**Hand-over after visit: robot cell for welding flanges to pipe**

The customer makes pipe spools and welds flanges by hand. Good welders are scarce, so they want a robot cell: an arm with a TIG torch, a powered positioner that holds and turns the work, and a support for long pipe, all on one frame. We expect to sell 150 a year.

**Work**
- Pipe of 114 to 273 mm outside, flanges up to 405 mm.
- Up to 300 kg with its centre 100 mm from the clamping face, or 180 kg at 300 mm.
- The work is presented anywhere from upright to level, and a full seam is welded without a stop.
- Longer pipe lies level. Its free end puts up to 3 kN on the support, at any pipe size.
- One person clamps the work with hand tools. The bay has no compressed air.

**Arm**
- 6 kg of torch gear on an ISO 9409-1-50-4-M6 flange.
- At least 1300 mm from the first axis to the wrist.
- Returns to a taught point within 0.2 mm.

**Welding**
- 300 A with cold wire. The return current must not pass through any bearing.

**Site**
- Indoors, 5 to 40 °C, with spatter and grinding dust.
- The frame covers at most 1.8 by 2.3 m of floor. Arm, work and hoses may reach beyond it, inside the fence.
- It arrives aligned and is lifted in one piece, without work, on a four-leg sling with 2 m legs. The crane takes 1600 kg.
- Drive cabinet, welding source and fence stand apart. The supply is 200 V three-phase, and the drives may draw 8.6 kW.

**Cost**
- Aim for 55,000 euros works cost, without cabinet and welding source.

The designer's answer:

**What the work asks of the frame**

Three loads set the cell: 300 kg on a tilting chuck, 6 kg at the end of a long arm, and 3 kN from a pipe's free end. Positioner, arm and support must keep their places through a crane lift, so they share a welded deck. It has two side rails and five cross members of 60 x 90 x 4 tube under 6 mm panels, and covers 1560 x 2000 mm.

The level pipe points from the chuck to the support. The arm stands 810 mm to one side of that line, 550 mm along it from the tilt axis and 530 mm from the support, so seams near either end lie in front of it. Bolted straight to the deck, its shoulder would be 546 mm above the floor, while the chuck's face looks up at 892 mm. A 512 mm pedestal lifts the shoulder to 1058 mm. J2's peak of 1500 N m turns the 200 x 10 column by 0.075 mrad, or 0.11 mm at full reach. The deck's own give comes on top and has still to be worked out.

**Carrying 300 kg through a quarter turn**

A single-sided positioner hangs the whole load on one gearhead's bearing. Two columns share it: a gearhead in one, a flanged ball bearing in the other, and a plate cradle between.

The chuck's face lies 216 mm from the tilt axis. A cradle dropped by that much would cut the work's moment from 300 x 9.81 x 0.316 = 930 N m to 294 N m. But the turn motor, which now reaches 387 mm below the axis, would reach 603 mm, and the deck is only 580 mm below. The columns would also stand beside the weld. I keep the high chuck and pay in torque. Cradle, table and chuck add an estimated 570 N m, so the drive must hold 1500 N m. A 12.4 N m motor through 156 to 1 gives 1934 N m before losses, rated at 1500. Its brake holds 24 x 156 = 3740 N m. Polyurethane buffers end the tilt at 92 degrees each way.

The table turns on a slewing ring. A 4.8 N m motor, 29 to 1, and a 20-tooth pinion on 100 teeth are rated at 555 N m, which holds 300 kg up to 189 mm off the turn axis. The range of 360 degrees each way covers a seam with overlap.

**A chuck without air**

An air chuck is out. T-slots milled in a solid 800 mm disc would start from 217 kg of steel. The cost aim decides for three laser-cut layers of 20, 20 and 15 mm, whose outlines form the slots. An M20 screw in the rim turns a cam ring, and the ring draws in three jaws. The thread locks itself.

The ring opens each jaw by only 24.7 mm, so the jaws are reset on 2 mm serrations. At 80 N m on the key I estimate 7.5 kN a jaw. With hardened points on raw pipe that holds 3 x 7.5 x 0.45 = 10 kN, against 2.9 kN of weight. Level work also tips in the jaws, with up to 180 x 9.81 x 0.3 = 530 N m about the chuck's face; the grip must be calculated for that too.

The jaws have only 1.8 mm of travel to spare on the pipe. One 2 mm tooth too far out, the ring runs to its stop, the key feels tight and the work is loose. So the ring has a 34 mm lug on its rim, and an inductive switch in a plastic block stands under it on the gear guard. With the table at zero and the jaws on the nearest tooth, the lug covers the switch's middle by at least 5.8 mm. At its stop the ring has turned 4 degrees further than on the pipe, 23 mm at the switch, and the lug ends 6 mm short of that middle. The control frees the turn only when the switch has closed. The table then turns 10 degrees, 58 mm at the switch, and the switch must open again, or the cell stops; only after that is the tilt freed. So steel dust on it can't pass for the lug and let loose work tilt. To bring the empty chuck level for a long pipe, the ring is screwed to where the switch closes.

**Keeping 300 A out of the bearings**

An earth clamp on the pipe would wind up its cable. Instead the current leaves through the jaws, three 25 mm² braids (4 A/mm²), a brass spindle and two 200 A brushes. A 5 mm laminate disc, a bush and sleeves part the chuck from the table. The support's rollers are polyurethane.

**The long pipe's free end**

Two inner rollers carry the pipe; on a 114 mm pipe each takes 1500 / cos 37° = 1.9 kN. A higher outer pair catches a pipe set down off centre. From 114 to 273 mm, the head stands 83 to 172 mm below its zero. A hand-driven, self-locking 25 kN screw jack covers 10 mm above to 200 mm below.

**Six joints, each against its load**

Reach is 170 + 580 + √(677² + 200²) = 1456 mm. Masses below are estimates.

- J1 turns about an upright axis, so it lifts no weight. About 65 kg m² at full stretch against a 1220 N m peak gives full speed in 0.16 s.
- J2 holds about 490 N m at full stretch. Its cycloidal reducer is rated at 600; the motor gives 6.4 x 121 = 774 before losses.
- J3 holds about 165 N m of 230.
- J4 and J5 hold 6 kg at 300 mm and the wrist, about 22 N m, of 80 and 29. J4's strain wave unit is chosen for its 52 mm bore.
- J6 holds 6 kg at 100 mm off its axis, 5.9 N m of 7.

Each reducer's own main bearing carries the next link. Plain gear trains would put their play straight into the 0.2 mm. The wrist motors drive hollow units by belts, which leaves the bores of J4 and J5 free for cables.

Base and waist are grey iron; the links beyond are A356. In iron the 12 kg lower arm alone would gain 20 kg and cost J2 57 N m, half its reserve.

**Thirteen cables through the joints**

Outside hoses for every motor would snag on work and jaws, so past the elbow only torch lead, sensor cable and wire liner hang outside. The harness runs through J1, J4 and J5, and loops round the outside of shoulder and elbow. At J1 at least 924 mm lies free between clips: 165 / 0.924 = 179 degrees a metre, against 360 rated. At J5 it is 130 / 0.585 = 222.

**Processes for 150 cells**

- Frames are sawn tube and S235 plate, cut by laser or flame and welded. Only the seats that need it are milled afterwards.
- The arm's large links are sand cast. The lower arm from solid would start as a block of over 40 kg. Casting asks for 1.5 degrees of draft, 3 mm of stock on machined faces and cores that can be held.
- The forearm, wrist and battery covers are sintered PA12, which needs no moulds; the cost aim settles that too.
- Gears are hobbed 42CrMo4. Cam ring, sliders and jaws are C45.
- Motors, reducers, belts, slewing ring, jack, rollers, torch and feeder are bought.

**Building and servicing it**

Deck, pedestal, beams, columns and cradle are welded and machined first. The drive column goes down, then the cradle, then the idle column. Shims under the feet bring both into line before they are dowelled. Table and chuck follow. The arm is built from the waist outward and bolted on whole.

Brushes are changed through a hatch under the cradle. Belts are tensioned by sliding their motors in slots. The arm's battery board has two inlets, so a new cell goes on before the old one comes off.

**Lifting**

At an estimated 1380 kg, with four legs counted as two, M16 eye bolts would carry 2 x 500 = 1000 kg. M20 would carry 2 x 830 = 1660 kg at 45 degrees, but the centre of mass is off the middle: on two legs one eye bolt takes 811 kg. At the crane's 1600 kg it would take 811 x 1600 / 1380 = 940 kg. So the eye bolts are M24, good for over 1200 kg each at 45 degrees, in 40 mm pads.

2 m legs stand at 37 degrees. But the leg next to the idle column would then run into it: it meets the column's outer face about 690 mm above the floor, and the column is 810 mm high. With 3 m legs it passes about 225 mm over the top. So four 1 m extensions of 8 mm grade 80 chain, good for 2000 kg each, are to ship shackled to the eye bolts; they aren't in the model yet.

**Check against the brief**

- Pipe of 114 to 273 mm, flanges to 405 mm: met; jaws 105 to 465 mm, support 108 to 324 mm.
- 300 kg at 100 mm, 180 kg at 300 mm: not shown for the tilt drive, which needs about 1500 and 1480 of 1500 N m, 570 of them estimated. There is practically no reserve: the masses of cradle, table and chuck must be worked out, and if they ask for more, these parts get lighter or the gearhead larger. The jaws' grip on tipping work must be calculated, then drive and grip tested.
- Upright to level, full seam: met, 90 degrees each way and 720 in all.
- 3 kN on the support: to be tested.
- Hand clamping, no air: met, with 80 N m on a key.
- 6 kg, standard flange: met with the load's centre up to 100 mm beyond the flange and 100 mm off its axis; J6 is then the most loaded, at 84 % of its rating.
- Reach: met, 1456 mm against 1300.
- 0.2 mm return: to be tested.
- 300 A clear of bearings: met; the brushes take 400 A.
- Indoor duty at 5 to 40 °C with spatter and dust: to be tested.
- Floor: met, 1.56 x 2.0 m within 1.8 x 2.3.
- Lift in one piece: the mass is met by estimate, 1380 of 1600 kg. The 2 m legs are missed, since one fouls the idle column; the cell needs 3 m legs. The four 1 m extensions on its eye bolts are to make up the length; the hook then hangs about 1.15 m higher, for which the buyer's crane has to be checked.
- Arrives aligned: open. The deck's bending and twist on the sling need a calculation, and the axes are to be measured before and after a trial lift.
- 200 V, 8.6 kW: all axes at rated torque and full speed need 6.8 kW, about 8.5 kW at 80 % efficiency; to be measured.
- Cost: not costed. Layered chuck, welded frames and printed covers serve it; all parts have to be priced against the 55,000 euros before release.

Weak spots that remain:
- The jaws have only 1.8 mm of travel to spare on the pipe, so they must be set to the right tooth. The switch under the cam ring bars tilt and turn when the ring has run to its stop; where it opens and closes is to be tested.
- The J6 cables bend at little over four diameters, so they are ordered in a fine-stranded grade. Whether that lasts is open: the cable's maker has to confirm its life at this bend, or the cables' bends at J5 must get wider.

design.py (build123d, millimetres) builds the pieces and their assembly, and ends with product, the parts list, where each made piece names the folder of its shop programs. Its other words: bodies: what moves as one, the first standing still; joins: how the copies of a body hold; joints: a tree, each at 0 in the pose drawn; stops: copies that meet at the end of a range; loops: pins that close a linkage; couples: gears, screws, belts and cables; cables: drawn only; order: each copy with the way it comes from, and how far; show: about six seconds of the product at work; carries: the load of its use; yearly: how many are made in a year; spec: the ratings, loads, sizes and flows of such a product; turn: leaves its place by turning; drives: what moves each axis; tools: tool points with their payload; tolerances: datums, sizes and fits that matter, by piece. Part 1 of 6:

FILE: design.py
"""Pipe welding cell: a six-axis arm, a tilt-and-turn positioner with its chuck, and a roller stand on one deck."""

import functools
import math
from bisect import bisect
from collections import defaultdict, namedtuple
from contextlib import contextmanager
from itertools import accumulate

from build123d import *


def polar(radius, angle, about=(0, 0)):
    return about[0] + radius * math.cos(math.radians(angle)), about[1] + radius * math.sin(math.radians(angle))


def ring(circle, count, start=0):
    return [polar(circle / 2, start + 360 * k / count) for k in range(count)]


def corners(width, height, about=(0, 0)):
    return [(about[0] + i * width / 2, about[1] + j * height / 2) for i, j in ((-1, -1), (1, -1), (1, 1), (-1, 1))]


def both_sides(points):
    """The points, then their mirror images about x = 0, in order round an outline."""
    return points + [(-x, y) for x, y in points[::-1] if x]


def belt_centres(belt):
    """Distance between the axes at which the belt is taut."""
    big, small, span = belt.driven * belt.pitch / math.tau, belt.driver * belt.pitch / math.tau, belt.teeth * belt.pitch / 2
    for _ in range(20):
        lean = math.asin((big - small) / span)
        span = (belt.teeth * belt.pitch - math.pi * (big + small) - 2 * lean * (big - small)) / (2 * math.cos(lean))
    return span


# ---------------------------------------------------------------- standards
PITCH = {3: 0.5, 4: 0.7, 5: 0.8, 6: 1, 8: 1.25, 10: 1.5, 12: 1.75, 16: 2, 20: 2.5, 24: 3}  # ISO metric coarse
CLEAR = {3: 3.4, 4: 4.5, 5: 5.5, 6: 6.6, 8: 9, 10: 11, 12: 13.5, 16: 17.5}  # ISO 273 medium
HEAD = {3: 5.5, 4: 7, 5: 8.5, 6: 10, 8: 13, 10: 16, 12: 18, 16: 24}  # ISO 4762
KEY = {3: 2.5, 4: 3, 5: 4, 6: 5, 8: 6, 10: 8, 12: 10, 16: 14}
WASHER = {6: (6.4, 12, 1.6), 8: (8.4, 16, 1.6), 12: (13, 24, 2.5), 16: (17, 30, 3)}  # ISO 7089
COUNTERBORE = {3: 6.1, 4: 8.1, 5: 10.1, 6: 11.1, 8: 14.5, 10: 18.5, 12: 20.5}
ZERO_MARK = (3.5, 3)  # one on each side of a joint: the two line up at its zero, where its encoder is set
PILOT_PLAY = 0.06  # on the diameter of every spigot
LEAD_IN = 0.6
EDGE_BREAK = 0.5  # round the large cut plates, which no barrel takes
DRAFT = 1.5
BEND_R = 6  # inside, on 5 mm plate
STOCK = 3  # left on castings for machining
FACING = 1  # milled off a 20 mm plate after welding
CAST_FILLET = 5
O_RING, O_RING_DEPTH, O_RING_WIDTH = 2, 1.55, 2.8

# ---------------------------------------------------------------- bought drives
Servo = namedtuple("Servo", "watts torque brake frame lip length cap pilot pilot_h circle m shaft shaft_l key grams")
SERVO_2600 = Servo(2600, 12.4, 24, 130, 12, 270, 45, 110, 5, 145, 8, 22, 55, 6, 12500)
SERVO_2000 = Servo(2000, 6.4, 16, 130, 12, 197, 45, 110, 5, 145, 8, 22, 55, 6, 8200)
SERVO_1500 = Servo(1500, 4.8, 10, 130, 12, 197, 45, 110, 5, 145, 8, 22, 55, 6, 7400)
SERVO_750 = Servo(750, 2.4, 3.2, 80, 8, 122, 24, 70, 3, 90, 6, 19, 35, 6, 2700)
SERVO_400 = Servo(400, 1.27, 1.5, 60, 7, 120, 22, 50, 3, 70, 5, 14, 30, 5, 1500)
SERVO_200 = Servo(200, 0.64, 1.5, 60, 7, 101, 22, 50, 3, 70, 5, 14, 30, 5, 1150)
SERVO_100 = Servo(100, 0.32, 0.35, 40, 5, 88, 18, 30, 2.5, 46, 4, 8, 25, 3, 600)
CAP_FLUTE = (8, 14, 33)

# z = 0 is the flange's seat; the output looks up, the input down
Reducer = namedtuple("Reducer", "od flange circle count m body depth out_z proud out_d out_circle out_count out_m shaft bore in_d in_z in_circle in_m ratio grams")
J1_REDUCER = Reducer(222, 20, 202, 8, 10, 180, 24, 44, 6, 156, 125, 9, 10, 70, 57, 90, -37, 76, 5, 31.5, (7500, 5900, 1200))
J2_REDUCER = Reducer(183, 22, 168, 16, 8, 150, 30, 36, 6, 128, 96, 12, 10, 36, 0, 36, -66, 0, 0, 121, (4800, 3500, 500))
J3_REDUCER = Reducer(133, 18, 122, 16, 5, 108, 28, 34, 6, 92, 68, 9, 8, 30, 0, 30, -58, 0, 0, 126, (2100, 1450, 250))
J4_REDUCER = Reducer(195, 16, 180, 18, 6, 160, 44, 32, 3, 134, 100, 12, 8, 62, 52, 70, -52, 61, 4, 50, (6800, 2000, 860))
J5_REDUCER = Reducer(80, 7, 73, 12, 3, 64, 25.5, 19, 3, 54, 40, 8, 4, 24, 19, 34, -31.5, 27.5, 3, 80, (640, 200, 110))
J6_REDUCER = Reducer(70, 7, 63, 8, 3, 54, 28.5, 20, 3, 48, 40, 12, 3, 18, 14, 30, -35.5, 23, 3, 50, (470, 150, 90))
TILT_REDUCER = Reducer(238, 22, 218, 16, 10, 196, 80, 36, 6, 170, 130, 12, 12, 36, 0, 36, -70, 0, 0, 156, (16000, 6500, 500))
TURN_REDUCER = Reducer(142, 16, 127, 8, 6, 108, 211, 45, 6, 76, 56, 6, 8, 36, 0, 36, -201, 0, 0, 29, (9000, 1500, 900))
OUTPUT_PILOT = {6: 3, 3: 2}  # depth of a link's recess, by how far the output stands proud

Belt = namedtuple("Belt", "pitch width teeth driven driver hub")
J4_BELT, J5_BELT, J6_BELT = Belt(5, 15, 80, 48, 24, 7), Belt(5, 9, 156, 26, 26, 1), Belt(3, 9, 64, 36, 30, 1)
Tooth = namedtuple("Tooth", "back land height root tip groove sunk")
TOOTH = {5: Tooth(1.17, 0.57, 1.9, 1.45, 0.7, 3.5, 0.5), 3: Tooth(0.8, 0.38, 1.1, 0.85, 0.4, 2.1, 0.25)}  # HTD 5M and 3M
PULLEY_HUB, PULLEY_FLANGE = 6, 1  # of a motor pulley
J5_PULLEY_SINK = 4  # its screw heads lie under its face

# ---------------------------------------------------------------- deck
DECK_X, DECK_Y = (-1330, 230), (-340, 1660)
RAIL_W, RAIL_H, RAIL_WALL, RAIL_R = 60, 90, 4, 8
PANEL_T, SEAM = 6, 2
DECK_Z = RAIL_H + PANEL_T
CROSS_MEMBERS_Y = (-310, 10, 740, 924, 1630)
SEAMS_Y = (-13, 746, 1060)
STAND_PAD_X, STAND_PAD_T, STAND_PAD_TONGUE = (-1160, -956), 15, (-1000, 832)  # the tongue's far corner
PANELS = {"Front": (DECK_X, (DECK_Y[0], SEAMS_Y[0] - SEAM)), "Left": ((DECK_X[0], STAND_PAD_X[0] - SEAM), SEAMS_Y[:2]),
          "Middle": ((STAND_PAD_X[1] + SEAM, DECK_X[1]), SEAMS_Y[:2]), "Third": (DECK_X, (SEAMS_Y[1] + SEAM, SEAMS_Y[2])),
          "Rear": (DECK_X, (SEAMS_Y[2] + SEAM, DECK_Y[1]))}
PANEL_HOLE = 22
BOLT_PAD, PEDESTAL_BAR_W = (150, 80, 20), 80
EYE_PAD, EYE_INSET = (100, 100, 40), 55
# The cell is lifted without work, on 3 m legs, which clear the idle column and stand within 45 degrees of upright; for the lift each ring is shimmed into the plane of its leg.
EYE_M, EYE_SHANK, EYE_COLLAR, EYE_RING, EYE_H = 24, 36, (50, 18), (90, 50), 90  # DIN 580: thread and its length, collar, ring outside and inside, height
EYES = [(x, y) for x in (DECK_X[0] + EYE_INSET, DECK_X[1] - EYE_INSET) for y in (DECK_Y[0] + EYE_INSET, DECK_Y[1] - EYE_INSET)]

# ---------------------------------------------------------------- pedestal
ARM_AT, ARM_HEADING = (-550, 1320), -90
PEDESTAL_FOOT, PEDESTAL_FOOT_T = 550, 50
PEDESTAL_BOLT_X, PEDESTAL_BOLT_Y = 245, (-235, 0, 235)
PEDESTAL_BOLTS = [(x, y) for x in (-PEDESTAL_BOLT_X, PEDESTAL_BOLT_X) for y in PEDESTAL_BOLT_Y]
PEDESTAL_DOWEL_Y = 120
PEDESTAL_DOWELS = both_sides([(PEDESTAL_BOLT_X, PEDESTAL_DOWEL_Y)])
PEDESTAL_TUBE, PEDESTAL_WALL, PEDESTAL_R, PEDESTAL_TUBE_L = 200, 10, 20, 383
PEDESTAL_NECK_L = 60  # top and neck are welded and faced first, since the whole pedestal is taller than the mill; the girth seam is ground flush
PEDESTAL_TOP, PEDESTAL_TOP_BACK, PEDESTAL_TOP_T = 360, 245, 19  # faced after welding
PEDESTAL_TOOLING_HOLES = ring(300, 4, 45)  # hold the top on the mill
PEDESTAL_GUSSET = (135, 220, 12)
CONDUIT_HOLE, CONDUIT_HOLE_Z = 40, 165
EARTH_SCREW, TERMINAL = (140, 215), (13, 2, 7.5, 23.5, 5.5, 11)  # its palm, thickness, tube, reach, bore and barrel
ARM_Z = DECK_Z + PEDESTAL_FOOT_T + PEDESTAL_TUBE_L + PEDESTAL_NECK_L + PEDESTAL_TOP_T

# ---------------------------------------------------------------- arm: x forward, y to its left, z up
SHOULDER_X, SHOULDER_Z, LOWER_ARM_L, ELBOW_RISE, FOREARM_L, WRIST_L = 170, 450, 580, 200, 677, 200
J1, J2, J3, J5 = 4.5, 12, -9, 87

FOOT, FOOT_T, FOOT_R, FOOT_SPOT = 340, 20, 20, 28
FOOT_BOLTS, FOOT_JACKS = corners(300, 300), corners(300, 260)
FOOT_DOWELS = [(122, 150), (-122, -150)]
BASE_OUTSIDE = [(0, -STOCK), (167, -STOCK), (159, 134), (90, 166), (87, 181), (0, 181)]
BASE_RIB, BASE_RIB_ANGLES = ((FOOT_T, 186, 7), (115, 154, 4)), (-121, -59, -31, 31, 59, 121)  # beside the foot bolts: height, reach and half width at each end
BASE_INSIDE = [(0, -45), (155, -45), (158, -STOCK), (151, 127), (82, 151), (0, 151)]  # with its core print
BASE_TOP, BASE_SCREW_Z, BASE_SCREW_SPOT, BASE_BORE = 175, 154, 146, 60
BASE_BOX, BASE_BOX_H, BASE_WALL, BASE_BACK = [(-225, -85, 16), (-100, -85, 16), (-100, 85, 16), (-225, 85, 16)], 115, 9, -236
BASE_WINDOW, BASE_WINDOW_Z = (140, 70, 12), 60
J1_SEAL, BASE_O_RING = (55, 72, 8), 90
J1_SEAL_SEAT, J1_SEAL_CONE = 9, (51, 20)  # DIN 3760: depth of its bore; the tube's end and the angle of its lead-in
J1_STOP, J1_STOP_Z, J1_STOP_PAD = (-208, 0), 136, (52, 50, 24)
CONNECTOR_PLATE, CONNECTOR_SCREWS = (176, 100, 5), corners(158, 84) + [(0, 42)]
POWER_SOCKET_AT, POWER_SOCKET, POWER_SOCKET_FLANGE = (-24, 12), (86, 35), (113, 43, 4)  # bulkhead housing size 16 B
POWER_SOCKET_SCREWS = corners(103, 32, POWER_SOCKET_AT)
SIGNAL_SOCKET_AT, SIGNAL_SOCKET_D = (50, 14), 25.5
BATTERY_COVER, BATTERY_COVER_Y, BATTERY_COVER_WALL = (146, 37, 36), -31.5, 2  # outside the plate, over cell and board
BATTERY_COVER_EAR, BATTERY_COVER_SCREWS = (12, 4), both_sides([(80, BATTERY_COVER_Y + 6)])
BOARD_AT, BOARD, BOARD_HOLES, STANDOFF_L = (-34, BATTERY_COVER_Y), (70, 30, 1.6), [(-31, 0), (31, 0)], 10
BOARD_IN, BOARD_OUT, BOARD_WINDOW = [(11, -10), (21, -10)], (-11, 5), (34, 14, 3)  # two plugs for cells; the encoders' plug, behind, and its window in the plate
ARM_BATTERY_AT, ARM_BATTERY, ARM_BATTERY_SCREWS = (36, BATTERY_COVER_Y), (68, 30, 31), [(-30.5, 0), (30.5, 0)]  # holds a C cell, 26.2 x 50
BATTERY, BATTERY_SCREWS = (44, 22, 19), [(-18, 0), (18, 0)]  # of tilt and turn
STOP_BUSH, STOP_SHANK, STOP_FOOT, STOP_SPIGOT = (44, 40), 28, (42, 5), 5  # the buffer, and the steel sleeve that carries it
STOP_H, STOP_BUSH_BORE = STOP_FOOT[1] + STOP_BUSH[1], STOP_SHANK - 0.7

J1_SEAT = BASE_TOP + J1_REDUCER.out_z
WAIST_DRUM = [(0, 135), (171, 135), (181, 138), (181, 186), (168, 194), (168, 251), (0, 257)]
WAIST_TOWER = [(0, 240), (102, 240), (102, 312), (0, 316)]
WAIST_TOP, J1_MOTOR_X = 330, -105
WAIST_MOTOR_TOWER = [(0, 213), (62, 215), (96, 246), (96, WAIST_TOP + 2), (0, WAIST_TOP + 5)]
WAIST_TUBE_PAD = [(0, 300), (45, 300), (45, WAIST_TOP + 2), (0, WAIST_TOP + 4)]
WAIST_ROOM = [(0, 88), (171, 95), (171, 181), (159, 190), (159, 240), (124, 240), (124, J1_SEAT - STOCK), (87, J1_SEAT - STOCK), (87, 246), (92, 251), (92, 302),
              (24, 304), (24, 385), (0, 386)]
WAIST_PINION_ROOM = [(0, 251), (84, 251), (84, 305), (52, 305), (52, 385), (0, 387)]
EAR_R = 104
EAR = [(60, 266, 16), (150, 220, 16), (240, 282, 26), (SHOULDER_X, SHOULDER_Z, EAR_R)]
EAR_Y, EAR_FACE, EAR_STEP, EAR_SLOPE_Z = (-104, 20), -101, -31, (445, 378)
EAR_ROOM, EAR_ROOM_Y = [(124, 246, 12), (150, 238, 12), (236, 286, 14), (236, 335, 12), (124, 332, 12)], (-88, 8)
EAR_LOFT, EAR_LOFT_Y = [(112, 326, 10), (234, 322, 12), (234, 337, 11), (112, 338, 10)], (-88, -4)
J2_SEAT, J2_MOTOR_Y, J2_BOSS_R = -70, 8, 84
LEDGE, LEDGE_Y = [(112, 278, 14), (150, 246, 14), (174, 278, 14)], -182
LEDGE_ROOM, LEDGE_ROOM_Y = [(114, 277, 3), (150, 248, 3), (173, 277, 3)], (-174, -80)  # opens into the ear
J1_DOG = (162, 18, 222)  # height, radius, reach
J2_STOPS, J2_STOP_Y = [(144, 326), (78, 348)], -100
TOOLING_HOLES = ring(284, 2, 60)  # hold the waist on the mill
REEL_PAD, REEL_PAD_Z, REEL_SCREWS = (-72, 126), 252, [(-17, 0), (17, 0)]
J1_MODULE, J1_PINION_TEETH, J1_WHEEL_TEETH, J1_GEAR_W, BACKLASH = 2, 24, 81, 18, 0.12
J1_GEAR_Z = J1_SEAT - J1_REDUCER.in_z - 2
J1_PINION_HUB, J1_PINION_L, J1_PINION_SCREW_Z = 40, 66, 50
J1_TUBE, J1_TUBE_FLANGE, J1_TUBE_SCREWS = (J1_SEAL[0], 48, 170), (77, 6), ring(68, 3)
Clip = namedtuple("Clip", "bore width t reach m liner")  # reach: from screw to bore
HARNESS_CLIP = Clip(25, 12, 0.8, 23, 5, 1.5)
HARNESS_LIFT = HARNESS_CLIP.bore / 2 + HARNESS_CLIP.liner + HARNESS_CLIP.t
# Two angles carry the clips at the ends of the harness's free length through J1: one on the connector plate, one on the tube's flange.
STAY_W, STAY_T, STAY_BEND, STAY_FOOT, STAY_EDGE = 56, 4, 4, 25, 8
BASE_STAY_CLIP, WAIST_STAY_CLIP = (144, STAY_W / 2), (20, STAY_EDGE)  # the clip's screw, along the leg and across it
WAIST_STAY_SCREWS = both_sides(J1_TUBE_SCREWS[2:])  # the tube's own third screw, and one in its flange
STAY_SCREWS = [(-y - HARNESS_LIFT, STAY_EDGE + HARNESS_CLIP.reach - x) for x, y in WAIST_STAY_SCREWS]
BASE_STAY_AT, BASE_CLIP_ANGLE = (4, 68), 50  # y and z of its corner; the clip is turned along the harness's spiral
SPIRAL_R, SPIRAL_START, SPIRAL_STEP, SPIRAL_Z = 130, 110, -28, (50, 45, 40, 34, 28, 24, 24)

# rows: along the link, y from, y to, depth from, depth to, fullness
LOWER_ARM_ROWS = [(-90, -176, -105, -90, 90, 5), (60, -177, -105, -82, 82, 5), (170, -179, -108, -64, 64, 4), (330, -170, -102, -56, 56, 4),
                  (450, -161, -92, -57, 57, 4), (505, -146, -77, -62, 62, 4), (552, -117, -62, -68, 68, 5), (650, -108, -60, -70, 70, 5)]
LOWER_ARM_ROOM = [(-74, -158, -123, -74, 74, 5), (60, -162, -120, -72, 72, 5), (170, -171, -116, -56, 56, 4), (330, -162, -110, -48, 48, 4),
                  (450, -153, -100, -49, 49, 4), (512, -134, -90, -52, 52, 4)]
Hub = namedtuple("Hub", "z face boss wall mouth cover floor screws")
SHOULDER_HUB = Hub(0, J2_SEAT - J2_REDUCER.out_z + 3, 146, 14, 116, 146, -168, ring(131, 4, 45))
J3_SEAT, J3_MOTOR_Y, J3_MOTOR_O_RING = -27, 38, 73
ELBOW_HUB = Hub(LOWER_ARM_L, J3_SEAT - J3_REDUCER.out_z + 3, 112, 12, 90, 114, -100, ring(102, 4, 45))
HUB_COVER_T = 3
LOWER_ARM_WINDOWS, LOWER_ARM_WINDOW = (165, 440), (84, 46)
J3_LUGS, J3_LUG, J3_STOP_Y = ((91, 551), (-88, 526)), 26, -86  # reach and height of the two lugs that end J3, their width
ARM_CLIP_HOLES = [(68, -137, 160), (72, -137, 140)]
HARNESS_WINDOW_Z, ARM_TOOLING_HOLES = 141, both_sides([(13, 193), (13, LOWER_ARM_WINDOWS[1])])  # in the outer wall; the holes hold the arm on the mill

ELBOW_BARREL_R, ELBOW_FACE, ELBOW_FRONT, ELBOW_BACK, ELBOW_COLLAR = 73, -56, 73, -14, 97
J4_SEAT, J4_MOTOR_ANGLE = 70, -31
J4_MOTOR = polar(belt_centres(J4_BELT), J4_MOTOR_ANGLE, (0, ELBOW_RISE))
ELBOW_HEAD = [(-90, 114, 20), (*J4_MOTOR, 55), (0, ELBOW_RISE, 105)]
ELBOW_NECK = [(-38, 8, 15), (21, 8, 15), (*J4_MOTOR, 50), (-38, 125, 15)]
ELBOW_DRUM_R = 108
ELBOW_LUG, ELBOW_LUG_X, ELBOW_LUG_HOLE = [(-16, 290, 20), (-16, 318, 16)], 86, (-16, 319)
ELBOW_POCKETS = [[(-92, 108, 7), (-62, 104, 5), (-93, 122, 6)], [(24, 66, 7), (62, 92, 8), (24, 82, 7)], [(-24, 64, 6), (4, 64, 6), (4, 78, 6), (-24, 78, 6)]]  # the riser stands where a lower one would be
J3_DOG, J3_DOG_X, J3_BUFFER, J3_BUFFER_Z = (J3_LUG, 26, 4, (J3_STOP_Y, 90)), 13, (15, 8), 85  # runs round the lower arm's end, a buffer on each face
J3_BUFFER_STUD = (4, 10)
ELBOW_POCKET_X, ELBOW_PAD = 48, (44, 12, (0, -72))
ELBOW_ROOM, ELBOW_ROOM_X = [(*J4_MOTOR, 38), (0, ELBOW_RISE, 88)], 22
ELBOW_RECESS, ELBOW_RECESS_X = [(109, 155, 14), (99, 198, 9)], 48  # in the belt room's floor, between the reducer's bore and the motor's lobe
ELBOW_PLATE, ELBOW_PLATE_T = [(*J4_MOTOR, 53), (0, ELBOW_RISE, 104)], 8
ELBOW_PLATE_SCREWS = [polar(96, a, (0, ELBOW_RISE)) for a in (62, 120, 165, 210, 262)] + [polar(46, a, J4_MOTOR) for a in (J4_MOTOR_ANGLE + 84, J4_MOTOR_ANGLE - 84)]
J4_TUBE, J4_TUBE_FLANGE, J4_TUBE_SCREWS = (50, 46, 128), (76, 4), ring(64, 3, 90)
CARRIER, CARRIER_SLOTS, SLOT_TRAVEL, J6_SLOT_TRAVEL = (100, 68, 6), corners(80, 40), 6, 4  # slid inward, a motor's pulley enters its belt clear of the teeth
SIGHT_HOLE, SIGHT_HOLE_AT, J4_SPAN_HOLE = 17, (110, 156), (20, 150)  # the first shows the motor's pulley; the second, takes the tension gauge
J6_SIGHT_HOLE, J6_SIGHT_HOLE_AT, PLUG_LIP, PLUG_L = 11, (-12, 15), 2, 6
FEEDER, FEEDER_AT = (190, 105, 205), (-265, 66, 198)
FEEDER_BRACKET_T, FEEDER_BRACKET_R, FEEDER_BRACKET_Z, FEEDER_BRACKET_Y = 6, 10, (200, 286), 112
FEEDER_BRACKET_SCREWS, FEEDER_SCREWS = [(99, 221), (84, 246)], corners(130, 50, (0, 43))
HOSE_EYE, HOSE_EYE_AT, HOSE_EYE_T = (84, 58, 44), (12, 60), 6  # width, height and hole of its head

ADAPTER_X = J4_SEAT + J4_REDUCER.out_z - 2
ADAPTER_FLANGE, ADAPTER_SPIGOT, ADAPTER_DISH, ADAPTER_WALL = (204, 5), (170, 28), 124, 14  # is screwed to the J4 reducer first; the forearm slides over it
FOREARM_ROOT = ADAPTER_X + ADAPTER_FLANGE[1]
ROOT_SCREW_X, ROOT_SCREW_R, ROOT_SCREW_ANGLES = FOREARM_ROOT + 14, 97.5, [22.5 + 45 * k for k in range(8)]
FOREARM_ROWS = [(FOREARM_ROOT - 2, -103, 103, -103, 103, 2), (130, -101, 96, -96, 96, 2), (190, -107, 78, -86, 86, 2.2), (260, -119, 56, -82, 82, 2.8), (340, -122, 33, -82, 82, 3.4),
                (430, -122, 2, -78, 78, 4), (500, -122, -43, -67, 67, 4.5), (555, -122, -81, -56, 56, 5), (600, -122, -84, -52, 52, 5), (FOREARM_L + 49, -122, -84, -49, 49, 5)]
FOREARM_WALL_X = FOREARM_ROOT + ADAPTER_SPIGOT[1]
FOREARM_REAR_ROOM = [(FOREARM_WALL_X, -92, 88, -88, 88, 2), (190, -99, 70, -79, 79, 2.2), (260, -110, 48, -75, 75, 2.8), (285, -111, 41, -75, 75, 3)]
FOREARM_FRONT_ROOM = [(301, -79, 36, -73, 73, 4), (340, -79, 25, -74, 74, 4), (430, -79, -6, -69, 69, 4), (500, -79, -52, -54, 54, 4)]
FOREARM_WINDOW, FOREARM_BORE = (215, 140, 88), 66  # middle, length, height
FOREARM_SIDE, TRAY_FLOOR, TRAY_R, TRAY_FROM, TRAY_TAPER = -114, -92, 43, 340, 8
J5_SEAT = -70
J5_MOTOR_X = FOREARM_L - belt_centres(J5_BELT)
J5_CARRIER_Y, J5_WINDOW, J5_PLUG_NOTCH = TRAY_FLOOR + 3, (68, 70), (82, 24)
FOREARM_HAND_HOLE, FOREARM_CABLE_HOLE = (96, 116, 30, (-26, 0)), (462, 30)  # in the bulkhead, to the J5 motor's sockets; in the tray: x, d
COVER_R, COVER_H, COVER_WALL, COVER_LIP, COVER_SCREW_R = 54, 18, 2.5, 5, 49
COVER_SCREWS = [(TRAY_FROM + f * (FOREARM_L - TRAY_FROM), s * (COVER_SCREW_R - f * TRAY_TAPER)) for f in (0, 0.5, 1) for s in (-1, 1)] + [(TRAY_FROM - COVER_SCREW_R, 0)]
BELT_GUARD, BELT_GUARD_Y, BELT_GUARD_T = [(460, 0, 38), (FOREARM_L, 0, 33)], -115, 2  # the J6 cables lie on it, over belt and pulley
BELT_GUARD_RIM = 11  # keeps their slack loop off the belt
BELT_GUARD_CHUTE, BELT_GUARD_SCREWS, BELT_GUARD_POST = [(456, 0, 10), (490, 0, 10)], [(540, -8), (630, 0)], 12  # the chute rises between the belt's runs

WRIST_ROWS = [(-46, -80, -36, -46, 46, 6), (34, -80, -36, -45, 45, 5), (80, -78, -49, -41, 41, 4), (135, -74, -42, -38, 38, 4), (186, -69, -42, -33, 33, 4)]
WRIST_HUB_R, WRIST_HUB_Y, WRIST_WALL, WRIST_POCKET, WRIST_BORE = 48, (-81.5, -34), 10, 52, 83
J5_SLEEVE, J5_SLEEVE_FLANGE, J5_SLEEVE_END = (17, 14), (50, 3), -118  # lines the fast shaft, and ends beyond the belt guard
CABLE_CLIP = Clip(9, 10, 1, 10.5, 4, 0)
J5_LOOP, J5_LOOP_Y = [(FOREARM_L, 0, 26), (578, 6, 22)], -126  # the two turns of the J6 cables' slack loop on the guard
J5_LOOP_BEND, J5_LOOP_SHIFT = 22, 2  # their bends at both ends of the sleeve, and how far beyond its axis they lie
WRIST_CLIP_AT, WRIST_BACK_SCREWS = (-32, 6), [polar(41.5, a) for a in (185, 230)]
WRIST_FACE, WRIST_SCREW_Y = -46, -60
WRIST_SCREWS, WRIST_DOWELS = corners(44, 26, (0, -135)), [(-8, -135), (8, -135)]
WRIST_COVER_SCREWS, WRIST_DOME, WRIST_COVER_WALL = [polar(41.5, a) for a in (50, -60, 110)], (36, 17), 2.5
J6_TOP, J6_SEAT, J6_SKIRT = -110, -168, -186
J6_MOTOR_X = -belt_centres(J6_BELT)
J6_HOUSING_R, J6_SHOULDER = 38.5, -158
J6_HOUSING = [(-48, 0, 31), (-26, WRIST_FACE + 4, 4), (26, WRIST_FACE + 4, 4), (0, 0, J6_HOUSING_R)]
J6_FLUTES, J6_FLUTE_D, J6_FLUTE_Z = [polar(J6_HOUSING_R + 1, a) for a in (-5, 35, 75)], 12, -146
J6_BELT_ROOM, J6_BELT_FLOOR = [(J6_MOTOR_X, 0, 20), (0, 0, 22)], J6_SEAT + J6_REDUCER.depth + 0.5
J6_PLATE, J6_PLATE_T = [(J6_MOTOR_X, 0, 30), (-12, -25, 10), (0, 0, 34), (-12, 27, 10)], 6
J6_PLATE_SCREWS = [(20, -17), (20, 17), (-11, -27), (-11, 29)]
HOOD, HOOD_TOP, HOOD_R = (-74, -21, 27), 16, 5  # x from, x to, y to
HOOD_SILL, HOOD_GAP = J6_TOP + J6_PLATE_T + 0.5, 0.5
# ISO 9409-1-50-4-M6
FLANGE_D, FLANGE_PILOT, FLANGE_PILOT_DEPTH, FLANGE_SCREWS, FLANGE_PIN = 63, 31.5, 6, ring(50, 4, 45), (25, 0)
FLANGE_T = WRIST_L + J6_SEAT - J6_REDUCER.out_z
FLANGE_FIXING = [p for k, p in enumerate(ring(J6_REDUCER.out_circle, J6_REDUCER.out_count)) if k % 3]
INSULATOR, INSULATOR_FLOOR, SENSOR_SCREWS = (68, 30), 12.5, ring(56, 4, 10)
SENSOR_FLANGE, SENSOR, SENSOR_STEM = (66, 6), (47, 68), (20, 46)
TORCH_AT, TORCH_GRIP, TORCH_BRACKET_T, TORCH_BRACKET_R = (22, -52), 30, 16, (18, 23)
TORCH_BRACKET_Z = INSULATOR[1] + SENSOR[1] + 28
TORCH_ANGLE, TORCH_KEY = math.degrees(math.atan2(-TORCH_AT[1], TORCH_AT[0])), (4, 12, 3)  # a pin in the bracket, and how far it enters the stem's keyway
TORCH_OFFSET, TORCH_EAR, TORCH_SLIT = math.hypot(*TORCH_AT), (18, 20), 3
TORCH = [(0, -42), (9, -42), (9, -36), (15, -34), (15, 30), (13, 32), (13, 54), (10, 56), (10, 112), (8, 128), (5, 136), (1.2, 136), (1.2, 142), (0, 145)]
WIRE_ARM = [(10, -32), (50, -32), (62, -20), (62, -14), (10, -14)]  # on the torch; the guide slides in its bore
WIRE_AIM, WIRE_SLANT, WIRE_STICKOUT = (2, 148), 45, 18  # the wire enters the pool's edge there, at that angle, so far from the tip's mouth
WIRE_TIP, WIRE_THREAD, LINER_D, LINER_COUPLING = (6, 12), 4, 6, (10, 24, 14)  # the coupling's diameter, length and socket
WIRE_GUIDE_D, WIRE_GUIDE_BORE, WIRE_GUIDE_BEND, WIRE_GUIDE_KNEE = 4, 1.6, 30, polar(44, -WIRE_SLANT, WIRE_AIM)
WIRE_GUIDE = [(42, -44), (42, 18), (WIRE_GUIDE_KNEE[0], 62), WIRE_GUIDE_KNEE, polar(WIRE_STICKOUT + WIRE_TIP[1] - WIRE_THREAD, -WIRE_SLANT, WIRE_AIM)]
REEL_Z, REEL_BRACKET_T, REEL_BRACKET_W = 552, 6, 90
REEL_BRACKET = [(106, REEL_PAD_Z + 3), (152, REEL_PAD_Z + 3), (188, 480), (188, 600)]
REEL_HUB, REEL_COVER = (50, 135), (330, 124, 2)

# ---------------------------------------------------------------- positioner: x along the cradle, y along the tilt axis, z the turn axis
POSITIONER_Y, TILT_Z, TILT = 510, 676, 58
BEAM_X, BEAM, BEAM_WALL, BEAM_PLATE_T, BEAM_OFFSET = (-520, 230), (120, 60), 5, 19, 457  # the plate is faced after welding
BRACKET, BRACKETS_X, BRACKET_BOLTS, BRACKET_GUSSET = (160, 90, 20), (-424, 95), [(-52, -8), (52, -8)], (80, 52, 10)
BRACKETS = [(BRACKETS_X[0], -1, -1), (BRACKETS_X[1], -1, -1), (BRACKETS_X[0], 1, -1), (BRACKETS_X[1], 1, 1)]  # x, which beam, which side of it
BEAM_Z = DECK_Z + BEAM[1] + BEAM_PLATE_T
COLUMN_FOOT, COLUMN_BOLTS, COLUMN_DOWELS = (450, 130, 19), corners(412, 78), [(-174, -39), (174, 39)]  # its sole is milled after welding
# A shim lies under each row of a foot's screws. They are picked in steps of 0.1, each of which moves the far end of the tilt axis by 1.1; then the foot is dowelled.
SHIM = (COLUMN_FOOT[0], 45, 2)
SHIM_Y = (SHIM[1] - BEAM[0]) / 2
COLUMN_Z = BEAM_Z + SHIM[2] + COLUMN_FOOT[2]
COLUMN_W, COLUMN_H, COLUMN_CHAMFER = 256, 614, 72
COLUMN_COVER_T, COLUMN_FRAME_T, COLUMN_FRAME_W, COLUMN_WRAP_W, COLUMN_WRAP_T, COLUMN_WALL_T, COLUMN_BEND = 3, 8, 20, 67, 6, 20, 8
COLUMN_DEPTH = COLUMN_FRAME_T + COLUMN_WRAP_W + COLUMN_WALL_T
IDLE_WALL_Y, TILT_SEAT_Y = -412, 427
DRIVE_WALL_Y = TILT_SEAT_Y - FACING
WALL_TOOLING_HOLES = both_sides([(100, -85), (45, -125)])  # from the tilt axis; hold the drive column on the mill
COLUMN_AXIS = TILT_Z - COLUMN_Z
COLUMN_SCREWS = both_sides([(117, 10), (117, 180), (117, 360), (117, 538), (54, 603)])
COLUMN_GUSSET, COLUMN_GUSSET_HOLE, COLUMN_GUSSET_Y = (66, 140, 12), (26, 44, 26), 50
NAMEPLATE, NAMEPLATE_Z, NAMEPLATE_SCREWS = (184, 122, 1), 446, corners(170, 108)
BEARING_UNIT, BEARING_BOLTS, TRUNNION_D = (143, 18, 40), corners(111, 111), 50  # UCF210
CRADLE, CRADLE_CHAMFER, CRADLE_Z = (760, 726), 76, (-42, 52)
CRADLE_TOP_T, CRADLE_FLOOR_T, CRADLE_SIDE_T, CRADLE_END_T, CRADLE_RIB_T, CRADLE_RIB_X = 15, 8, 19, 6, 10, 120
CRADLE_SEAT_Y = CRADLE[1] / 2 + FACING  # the sides stand proud of top and floor, and are milled with the cradle lying flat
CRADLE_RUN_OUT = 7  # along their lower edge, flush with the floor, for the cutter's tip
CRADLE_WALL_Z = (CRADLE_Z[0] + CRADLE_FLOOR_T, CRADLE_Z[1] - CRADLE_TOP_T)
CRADLE_WALL_H, CRADLE_WALL_MID = CRADLE_WALL_Z[1] - CRADLE_WALL_Z[0], sum(CRADLE_WALL_Z) / 2
CRADLE_SIDE_L, CRADLE_CABLE_HOLE = 560, (290, -120, 40)  # the welding return passes the floor there
CRADLE_SIDE_HOLES = [(174, 4), (220, 4)]
RIB_TABS, RIB_TAB, RIB_HOLES_Y = (-240, 0, 240), 60, 110  # the tabs are welded from outside, in the floor's slots
HATCH, HATCH_COVER, HATCH_SCREWS = (150, 300, 20), (190, 340, 3), both_sides([(85, y) for y in (-150, 0, 150)])  # under the brushes
TURN_BATTERY_AT, TILT_BATTERY_AT = (-190, -70), (0, 380)  # on the cradle's floor and the drive cover
DRIVE_BAR, DRIVE_BAR_R, DRIVE_BAR_SCREWS = (480, 66, 30), 92, [(x, z) for x in (-215, -165, 165, 215) for z in (-16, 16)]
DRIVE_BAR_DOWELS = [(-190, 0), (190, 0)]
DRIVE_BAR_TOOLING_HOLES = both_sides([(120, 0), (140, 0)])  # hold the bar on the mill
# The tilt ends on a block under its axis, which has a buffer on each face; a horn at each end of the drive bar carries the pad that meets it.
TILT_STOP, TILT_STOP_R, TILT_OVERRUN = (70, 58, 25), 270, 2  # the block; the buffers' distance from the axis; degrees from the range's end to them
TILT_BUFFER, TILT_BUFFER_STUD, STOP_PAD = (50, 40), (10, 12), (54, 56, 10)
STOP_PAD_Z = round(TILT_STOP[2] / 2 + TILT_BUFFER[1] + (TILT_STOP_R + TILT_BUFFER[0] / 2) * math.sin(math.radians(TILT_OVERRUN)))
HORN_TIP, HORN_Z = TILT_STOP_R + TILT_BUFFER[0] / 2, STOP_PAD_Z + STOP_PAD[2]
HORN = [(226, HORN_Z), (HORN_TIP, HORN_Z), (HORN_TIP, 88), (215, 112), (130, DRIVE_BAR[1] / 2)]  # x and z, from its throat round to its foot
TRUNNION_FLANGE, TRUNNION_SPIGOT, TRUNNION_L, TRUNNION_SCREWS = (100, 16), 20, 124, corners(62, 44)
TURN_MODULE, TURN_RING_TEETH, TURN_PINION_TEETH, TURN_PINION_W, TURN_BACKLASH = 5, 100, 20, 32, 0.3
TURN_MOTOR_ANGLE, TURN_MOTOR_R = 221.4, TURN_MODULE * (TURN_RING_TEETH + TURN_PINION_TEETH) / 2
TURN_SEAT = CRADLE_WALL_Z[1] - TURN_REDUCER.flange
TURN_REDUCER_SCREWS = [polar(TURN_REDUCER.circle / 2, a) for a in (45, 90, 135, 225, 270, 315)]
SLEW_INNER, SLEW_OUTER, SLEW_TEETH_Z = (320, 396, 48), (397, 476, 10, 60), (14, 50)
SLEW_BALL, SLEW_BALL_Z = 20, 29
SLEW_INNER_SCREWS, SLEW_OUTER_SCREWS = ring(358, 12), ring(440, 12, 15)
SLEW_RECESS, TABLE_RECESS, RECESS_MARGIN = 3, 2, 3  # milled seats, whose outer walls centre the two rings
SLEW_Z = CRADLE_Z[1] - SLEW_RECESS
TABLE_Z = SLEW_Z + SLEW_OUTER[3] - TABLE_RECESS
TABLE_D, TABLE_T, TABLE_BORE = 620, 15, 90
TABLE_TOOLING_HOLES, CAM_TOOLING_HOLES = ring(290, 6), ring(400, 6)  # hold table and cam ring on the mill
GUARD_D, GUARD_T, GUARD_H, GUARD_TAB, GUARD_SCREW_R = 720, 3, 58, (34, 36, 5), 381
INSULATING_D, INSULATING_T, CHUCK_HUB, CHUCK_JOURNAL = 330, 5, (320, 13), (280, 21)
CENTRING_BUSH, HUB_RECESS = (100, 70, 12), 4  # outside, bore, and its spigot's length in the table
CHUCK_HUB_Z = TABLE_Z + TABLE_T + INSULATING_T
CAM_Z = CHUCK_HUB_Z + CHUCK_HUB[1]
CHUCK_Z = CAM_Z + CHUCK_JOURNAL[1]
CHUCK_D, CHUCK_BORE, CHUCK_LAYERS, CHUCK_SLOTS, JAW_ANGLES = 800, 100, (20, 20, 15), (58, 45), (60, 180, 300)
SLIDE_Z, CHUCK_FACE_Z = CHUCK_Z + CHUCK_LAYERS[0], CHUCK_Z + sum(CHUCK_LAYERS)
CHUCK_BOLT_R = 115
SECTOR_BOLTS, SECTOR_SCREWS = [polar(CHUCK_BOLT_R, a) for a in (-25, 25)], [polar(r, a) for r, a in ((378, -52), (340, -51), (365, 0), (340, 51), (378, 52))]
CHUCK_BOLTS = [polar(CHUCK_BOLT_R, a + b) for a in (0, 120, 240) for b in (-25, 25)]
HUB_DOWELS, SECTOR_DOWELS, BRAID_ROOM = [polar(CHUCK_BOLT_R, a) for a in (0, 120)], [polar(300, a) for a in (-47, 47)], 190
# The hub is screwed to the table from below, in sleeves, and the chuck to the hub: no earthed metal reaches the chuck's face, and nothing stands proud of it.
HUB_BOLTS = [polar(CHUCK_BOLT_R, a + b) for a in JAW_ANGLES for b in (-15, 15)]
LOW_HEAD_SCREW, CHUCK_BOLT_SINK = (12, 65, 7, 8), 7.5  # DIN 7984: thread, length, head and key
SLEEVE, CLAMP_WASHER = (16, 19, 44, 3), (13, 35, 5)  # the sleeve reaches into the insulating disc; the washer is DIN 6340
CAM_T, CAM_R, CAM_PIN, CAM_PLAY = 20, 240, (20, 70), 0.1
CAM_SPARE, CAM_SHUT, CAM_OPEN = 4, 8, 26  # slant of the jaws' slots: at their inner end, on the pipe, and wide open
CAM_PIN_R = CAM_R / math.cos(math.radians(CAM_SHUT))
JAW_STROKE = CAM_R / math.cos(math.radians(CAM_OPEN)) - CAM_PIN_R
# With the table at zero, a switch on the gear guard sees the cam ring's lug while the jaws hold; when the ring has run to its stop, the lug ends 6 short of the switch's middle.
CAM_LUG, SWITCH_ANGLE, SWITCH_R = (40, 34, 4, (324, 0)), 205, 335  # there the lug passes between the heads of the sectors' screws
SWITCH, SWITCH_SCREWS, SWITCH_TRAVEL = (40, 18, 25), [(-14.5, 0), (14.5, 0)], 5  # slides in its slots to be set
# A screw in the chuck's rim pushes a nut inward, whose pin turns the cam ring by a fourth slot. The thread locks itself, and the key fits outside the largest work.
SCREW_ANGLE, SCREW_M, SCREW_ROD, SCREW_SQUARE, SCREW_TIP = 210, 20, 14, (11, 20), 445  # the square is DIN 10; the rod lies in the chuck's plane, where it clears the columns by 30
SCREW_THREAD, SCREW_RELIEF, SCREW_COLLAR, SCREW_JOURNAL = (182, 330), 6, (32, 12), 16
NUT, NUT_NECK, NUT_X, NUT_THREAD, NUT_PIN = (52, 19.5), 36, (-30, 40), 35, 25
NUT_SLOT_R, NUT_SLANT = 130, 45  # the fourth slot's distance from the axis, and its slant on the pipe
NUT_AT, NUT_INNERMOST, NUT_OPEN = (NUT_SLOT_R / math.cos(math.radians(NUT_SLANT + a - CAM_SHUT)) for a in (CAM_SHUT, CAM_SPARE, CAM_OPEN))
THRUST_R, THRUST_T, THRUST_W, SET_COLLAR = SCREW_THREAD[1] + SCREW_RELIEF + SCREW_COLLAR[1], 20, (55.5, 69.5), (SCREW_ROD, 28, 12)  # the collar is DIN 705 A
SLIDER_X, SLIDER_H, SLIDER_PLAY, BRAID_SCREW_X = (50, 385), 37, 0.5, 60
PIPE, PIPE_Z = (108, 4, 185), 324
JAW_W, JAW_CORNER, JAW_STEPS = 40, 9, ((48, 123), (180, 63))
JAW_SLOT, JAW_RECESS, JAW_SCREW_Z = (70, 162), 25, 29  # the ends of its screws' slot, and the room and seat of their washers
JAW_TOOTH, JAW_GROOVE = 5, 2.25  # pitch and depth of the grooves, which cross and leave pointed teeth
# Jaw and slider are serrated, so that the jaws can be set to shut where the cam's slots are flattest on any work from 105 to 465; all three are set on the same tooth.
SERRATION, SERRATION_DEPTH = 2, 0.85  # pitch and depth of its 90 degree grooves
SLIDER_PITCH, SLIDER_FIRST_HOLE = 22, 131  # of its threads
JAW_Z = SLIDE_Z + SLIDER_H + SERRATION / 2 - 2 * SERRATION_DEPTH  # the jaw seats on the teeth's flanks alone
COLLECTOR, COLLECTOR_FLANGE, COLLECTOR_ANGLES, COLLECTOR_SCREW_R = (45, 178), (90, 8), [a + 100 for a in JAW_ANGLES], 34
COLLECTOR_SCREWS, COLLECTOR_HOLE = [polar(COLLECTOR_SCREW_R, a) for a in COLLECTOR_ANGLES], 60
BRAID_TERMINAL = (14, 2, 9, 27, 7, 13)
BRUSH_PLATE, BRUSH_PLATE_SCREWS, BRUSH_SCREWS = (250, 110, 20), corners(226, 86), [(62, -27), (62, 27)]
BRUSH_PLATE_BORE, BRUSH_THREAD = COLLECTOR[0] + 3, 12.5  # the threads are blind: 5 of solid laminate lie between the live screws and the cradle

# ---------------------------------------------------------------- roller stand
STAND_AT, STAND_FOOT, STAND_BOLTS = (-1080, POSITIONER_Y), (150, 630, 12), corners(104, 580)  # in line with the chuck's axis when that lies level
STAND_Z = RAIL_H + STAND_PAD_T
STAND_BOX, STAND_BOX_T = (144, 490, 105), 5
GUIDES_Y, GUIDE_D, GUIDE_L, GUIDE_HOLE, JACK_HOLE = (-165, 165), 30, 405, 36.5, 50
STAND_TOP = STAND_FOOT[2] + STAND_BOX[2]
BUSH, BUSH_FLANGE, BUSH_SPIGOT, BUSH_SCREWS = (40, 50), (64, 6), (36, 14), ring(53, 3, 90)
SOCKET, SOCKET_SCREWS_Z = (44, 40), (11, 29)
HEAD_Z, HEAD_BASE, HEAD_W, HEAD_T = 506, (110, 450, 10), 88, 6
HEAD_L, HEAD_END_H, HEAD_END_RETURN = 426, 140, 35  # each end is a channel, whose legs butt on the sides
HEAD_SIDE = both_sides([(HEAD_L / 2 - HEAD_END_RETURN, 0), (HEAD_L / 2 - HEAD_END_RETURN, HEAD_END_H), (176, 147), (153, 147), (75, 87), (42, 82), (0, 70)])  # the notch lies 8 under the smallest pipe
ROLLER, ROLLERS = (64, 70), both_sides([(165, 124), (54, 67)])
JACK_SCREWS, JACK_WORM, JACK_LEAD, JACK_RATIO, LIFT = corners(84, 128), (-42.5, 38), 6, 6, (-200, 10)  # carries pipes of 108 to 324
JACK_FOOT, JACK_PAD_T = (106, 150, 12), 10

JACK_RIB, JACK_RIB_W = [(-74, JACK_FOOT[2]), (-40, JACK_FOOT[2]), (-40, 62), (-62, 58)], 30  # over the worm's barrel, down to the foot
HANDWHEEL, HANDWHEEL_X = 140, -98


# ================================================================ modelling aids
UP, DOWN = (Align.CENTER, Align.CENTER, Align.MIN), (Align.CENTER, Align.CENTER, Align.MAX)
WAYS = {"+X": (1, 0, 0), "-X": (-1, 0, 0), "+Y": (0, 1, 0), "-Y": (0, -1, 0), "+Z": (0, 0, 1), "-Z": (0, 0, -1)}
MIDDLE = [(0, 0)]
TURNED, OVER, HALF_TURN = Rot(0, 0, 90), Rot(180, 0, 0), Rot(0, 0, 180)


def facing(way, x=0, y=0, z=0):
    """A face at that point that looks that way. Its own x is the piece's X, or Y where it looks along X."""
    return Location(Plane((x, y, z), x_dir=(0, 1, 0) if way[1] == "X" else (1, 0, 0), z_dir=WAYS[way]))


def level(z):
    return Pos(0, 0, z)


def flipped(points):
    """The same points, seen from the opposite face."""
    return [(x, -y) for x, y in points]


def boss(face, d, height, points=MIDDLE):
    with Locations(*[face * Pos(*p) for p in points]):
        Cylinder(d / 2, height, align=UP)


def sink(face, d, depth, points=MIDDLE):
    with Locations(*[face * Pos(*p) for p in points]):
        Cylinder(d / 2, depth, align=DOWN, mode=Mode.SUBTRACT)


def clear_above(face, d, height, points=MIDDLE):
    """Machines the face: takes away what stands over it."""
    sink(face * level(height), d, height, points)


def seat(face, d, depth, points=MIDDLE):
    """A bore that takes a spigot of diameter d, with its lead-in."""
    r = (d + PILOT_PLAY) / 2
    for p in points:
        add(spun([(0, 0), (0, -depth), (r, -depth), (r, -LEAD_IN), (r + LEAD_IN, 0)], face * Pos(*p)), mode=Mode.SUBTRACT)


def tap(face, m, depth, points=MIDDLE):
    """Blind threads, drilled two pitches deeper."""
    sink(face, m, depth, points)
    sink(face, tap_drill(m), depth + 2 * PITCH[m], points)


def ring_seat(face, bore, d, depth):
    """An annular seat for a ring, whose outer wall centres it."""
    r = (d + PILOT_PLAY) / 2
    add(spun([(bore / 2 - RECESS_MARGIN, 0), (bore / 2 - RECESS_MARGIN, -depth), (r, -depth), (r, -LEAD_IN), (r + LEAD_IN, 0)], face), mode=Mode.SUBTRACT)


def drilled(face, d, depth):
    """A blind hole that ends in the drill's point."""
    add(spun([(0, 0), (0, -depth - d / 2 * math.tan(math.radians(31))), (d / 2, -depth), (d / 2, 0)], face), mode=Mode.SUBTRACT)


def zero_mark(face):
    drilled(face * level(STOCK), ZERO_MARK[0], ZERO_MARK[1] + STOCK)


def countersink(face, m, depth):
    """For an ISO 10642 head whose top lies on the face, under a curved skin."""
    r, wide = CLEAR[m] / 2, 1.12 * m + 0.04
    add(spun([(0, -depth), (r, -depth), (r, r - wide), (wide + 6, 6), (0, 6)], face), mode=Mode.SUBTRACT)


def tap_drill(m):
    return round(m - PITCH[m] + 0.01, 1)


def half_section(points):
    return Face(Wire.make_polygon([(r, 0, z) for r, z in points]))


def spun(points, at=Location(), blend=0):
    """The profile turned about z, its corners rounded by blend."""
    face = half_section(points)
    if blend:
        face = face.fillet_2d(blend, [v for v in face.vertices() if v.X > 0])
    return Solid.revolve(face, 360, Axis.Z).moved(at)


def crowned(radius, low, high, at):
    """A round pad or core print that lies in the parting, with the pull along its own x: its ends are shallow roofs, for draft."""
    side, rise = radius + 1, (radius + 1) * math.tan(math.radians(DRAFT))
    roof = Face(Wire.make_polygon([(x, -side, z) for x, z in both_sides([(0, low - rise), (side, low), (side, high), (0, high + rise)])]))
    return (Solid.make_cylinder(radius, high - low + 4 * rise).moved(level(low - 2 * rise)) & Solid.extrude(roof, (0, 2 * side, 0))).solid().moved(at)


def broken(points, size=LEAD_IN):
    """A turned profile, listed anticlockwise, with its outer corners chamfered."""
    out = []
    for a, b, c in zip(points[-1:] + points, points, points[1:] + points[:1]):
        u, v = Vector(*a) - Vector(*b), Vector(*c) - Vector(*b)
        square = b[0] > 0 and v.normalized().cross(u.normalized()).Z > 0.9
        out += [tuple(Vector(*b) + w.normalized() * size)[:2] for w in (u, v)] if square else [b]
    return out


def tangents(discs):
    """Where a band round the discs (x, y, r), listed anticlockwise, leaves each one and meets the next."""
    runs = []
    for a, b in zip(discs, discs[1:] + discs[:1]):
        angle = math.degrees(math.atan2(b[1] - a[1], b[0] - a[0]) - math.acos((a[2] - b[2]) / math.dist(a[:2], b[:2])))
        runs.append((polar(a[2], angle, a), polar(b[2], angle, b), angle))
    return runs


def banded(discs, grow=0):
    """The face inside a band round the discs."""
    discs = [(x, y, r + grow) for x, y, r in discs]
    runs, edges = tangents(discs), []
    for disc, before, run in zip(discs, runs[-1:] + runs, runs):
        middle = polar(disc[2], before[2] + (run[2] - before[2]) % 360 / 2, disc)
        edges += [Edge.make_three_point_arc(before[1], middle, run[0]), Edge.make_line(run[0], run[1])]
    return Face(Wire(edges))


def rounded_box(width, height, radius, about=(0, 0)):
    return [(x, y, radius) for x, y in corners(width - 2 * radius, height - 2 * radius, about)]


def prism(discs, low, high, at=Location()):
    return Solid.extrude(banded(discs).moved(level(low)), (0, 0, high - low)).moved(at)


def drafted(discs, low, high, at=Location(), blend=0, parting=0):
    """A prism that narrows both ways from the parting, its far edges rounded by blend."""
    heights = [low, parting, high] if low < parting < high else [low, high]
    solid = Solid.make_loft([banded(discs, -abs(h - parting) * math.tan(math.radians(DRAFT))).outer_wire().moved(level(h)) for h in heights], ruled=True)
    if blend:
        ends = [e for e in solid.edges() if any(abs(e.center().Z - h) < 1e-4 for h in (low, high) if h != parting)]
        solid = solid.fillet(blend, ends)
    return solid.moved(at)


def outline(points, radius=0, which=None):
    """A polygon with its corners rounded: all, or those of the given numbers."""
    face = Face(Wire.make_polygon(points))
    face = face if face.normal_at().Z > 0 else Face(Wire.make_polygon(points[::-1]))
    spots = points if which is None else [points[k] for k in which]
    return face.fillet_2d(radius, [v for v in face.vertices() if any(math.dist((v.X, v.Y), p) < 1e-6 for p in spots)]) if radius else face


def folded(line, thickness, radius):
    """Section of a bent strip whose middle follows the line; radius is the inner one."""
    ways = [(Vector(*b) - Vector(*a)).normalized() for a, b in zip(line, line[1:])]
    sides, rounds = ([], []), []
    for p, u, v in zip(line, ways[:1] + ways, ways + ways[-1:]):
        out = Vector(0, 0, 1).cross(u + v) * (thickness / 2 / (1 + u.dot(v)))
        for side, sign in zip(sides, (1, -1)):
            side.append(Vector(*p) + out * sign)
            if u != v:
                rounds.append((side[-1], radius if u.cross(v).Z * sign > 0 else radius + thickness))
    face = Face(Wire.make_polygon(sides[1] + sides[0][::-1]))
    for spot, r in rounds:
        face = face.fillet_2d(r, [v for v in face.vertices() if (Vector(v) - spot).length < 1e-6])
    return face


def gear_outline(module, teeth, backlash):
    """Involute teeth of 20 degrees, one of them on +x."""
    pitch = module * teeth / 2
    base, root, tip = pitch * math.cos(math.radians(20)), pitch - 1.25 * module, pitch + module
    involute = lambda r: math.sqrt(max(r * r / base**2 - 1, 0)) - math.acos(min(base / r, 1))
    half = lambda r: math.degrees((math.pi * module - backlash) / (4 * pitch) + involute(pitch) - involute(r))
    blend = 0.48 * module * (root < base)  # as the hob's tip leaves it
    swing, foot = math.degrees(math.asin(blend / (root + blend))), math.sqrt(root * (root + 2 * blend))
    radii, edges = [max(base, root) + (tip - max(base, root)) * f for f in (0, 0.1, 0.3, 0.6, 1)], []
    for k in range(teeth):
        a, step = 360 * k / teeth, 360 / teeth
        for side in (-1, 1):
            edges.append(Edge.make_spline([Vector(*polar(r, a + side * half(r))) for r in radii]))
            if blend:
                flank = a + side * half(root)
                edges.append(Edge.make_line(polar(foot, flank), polar(base, flank)))
                edges.append(Edge.make_tangent_arc(polar(foot, flank), polar(-1, flank), polar(root, flank + side * swing)))
        edges.append(Edge.make_three_point_arc(*(polar(tip, a + s * half(tip)) for s in (-1, 0, 1))))
        edges.append(Edge.make_three_point_arc(polar(root, a + half(root) + swing), polar(root, a + step / 2), polar(root, a + step - half(root) - swing)))
    return Face(Wire.combine(edges)[0])


def section(x, y0, y1, z0, z1, n, mid, slope, side):
    """The outline across X at x: y0 to y1 wide at height mid, z0 to z1 high. n: 2 an ellipse, 3 full, 6 nearly square; (above, below) if they differ. Both halves lean in from mid by slope, the draft."""
    y, half, edges = (y0 + y1) / 2, (y1 - y0) / 2, []
    for high, power in zip((z1 - mid, z0 - mid), n if isinstance(n, tuple) else (n, n)):
        if abs(high) < 1e-6:
            edges.append(Edge.make_line((x, y1, mid), (x, y0, mid)))
            continue
        lean = min(slope * abs(high), 0.6 * half)
        turns = [k * math.pi / 400 for k in range(401)]
        rise = [abs(math.sin(t)) ** (2 / power) if 0 < k < 400 else 0 for k, t in enumerate(turns)]
        fine = [Vector(x, y + (half - lean * r) * math.copysign(abs(math.cos(t)) ** (2 / power), math.cos(t)), mid + high * r) for t, r in zip(turns, rise)]
        run = [0, *accumulate((b - a).length for a, b in zip(fine, fine[1:]))]
        spots = [(bisect(run, s := run[-1] * k / 12) - 1, s) for k in range(1, 12)]
        points = [fine[0], *(fine[i] + (fine[i + 1] - fine[i]) * ((s - run[i]) / (run[i + 1] - run[i])) for i, s in spots), fine[-1]]
        ways = [Vector(0, -lean, way * high).normalized() * (run[-1] / 12) for way in (1, -1)]
        edges.append(Edge.make_spline(points, ways, parameters=list(range(13)), scale=False))
    return Wire([edges[side < 0], Edge.make_line((x, y0, mid), (x, y1, mid))] if side else edges)


def rounded(s, depth, how):
    """Rows that close the end s over depth: a "dome", a barrel about "y" or "z" (which narrows at its tip, for draft), or "flat" with an edge of that radius."""
    x, y0, y1, z0, z1, n, mid = s
    y, out = (y0 + y1) / 2, []
    for f in (0.12, 0.2, 0.3, 0.4, 0.5, 0.6, 0.7, 0.8, 0.87, 0.93, 0.97, 0.99, 1):
        fy, fz = {"dome": (f, f), "y": (1, f), "z": (f, 1 - (1 - f) ** 4 * 1.3), "flat": (1, 1)}[how]
        edge = abs(depth) * (1 - f) * (how == "flat")
        out.append((x + depth * (1 - math.sqrt(1 - f * f)), y + (y0 - y) * fy + edge, y + (y1 - y) * fy - edge, mid + (z0 - mid) * fz + edge, mid + (z1 - mid) * fz - edge, n, mid))
    return out


def even(rows):
    """Rows at even steps, on curves that pass through the given ones and never overshoot them: a loft through uneven sections bulges."""
    flat = [(*r[:5], *(r[5] if isinstance(r[5], tuple) else (r[5], r[5])), r[6]) for r in rows]
    steps = [math.hypot(b[0] - a[0], max(abs(v - u) for u, v in zip(a[1:5], b[1:5]))) for a, b in zip(flat, flat[1:])]
    rates = [[(v - u) / h for u, v in zip(a, b)] for a, b, h in zip(flat, flat[1:], steps)]
    slopes = [rates[0], *([2 * p * q / (p + q) if p * q > 0 else 0 for p, q in zip(a, b)] for a, b in zip(rates, rates[1:])), rates[-1]]
    out, count = [], min(max(round(sum(steps) / 15), 20), 40)
    for i in range(count):
        s, k = i * sum(steps) / (count - 1), 0
        while k < len(steps) - 1 and s > steps[k]:
            s, k = s - steps[k], k + 1
        t, h = s / steps[k], steps[k]
        r = [(1 + 2 * t) * (1 - t) ** 2 * a + t * (1 - t) ** 2 * h * p + t * t * (3 - 2 * t) * b + t * t * (t - 1) * h * q for a, b, p, q in zip(flat[k], flat[k + 1], slopes[k], slopes[k + 1])]
        out.append((*r[:5], (r[5], r[6]), r[7]))
    return out
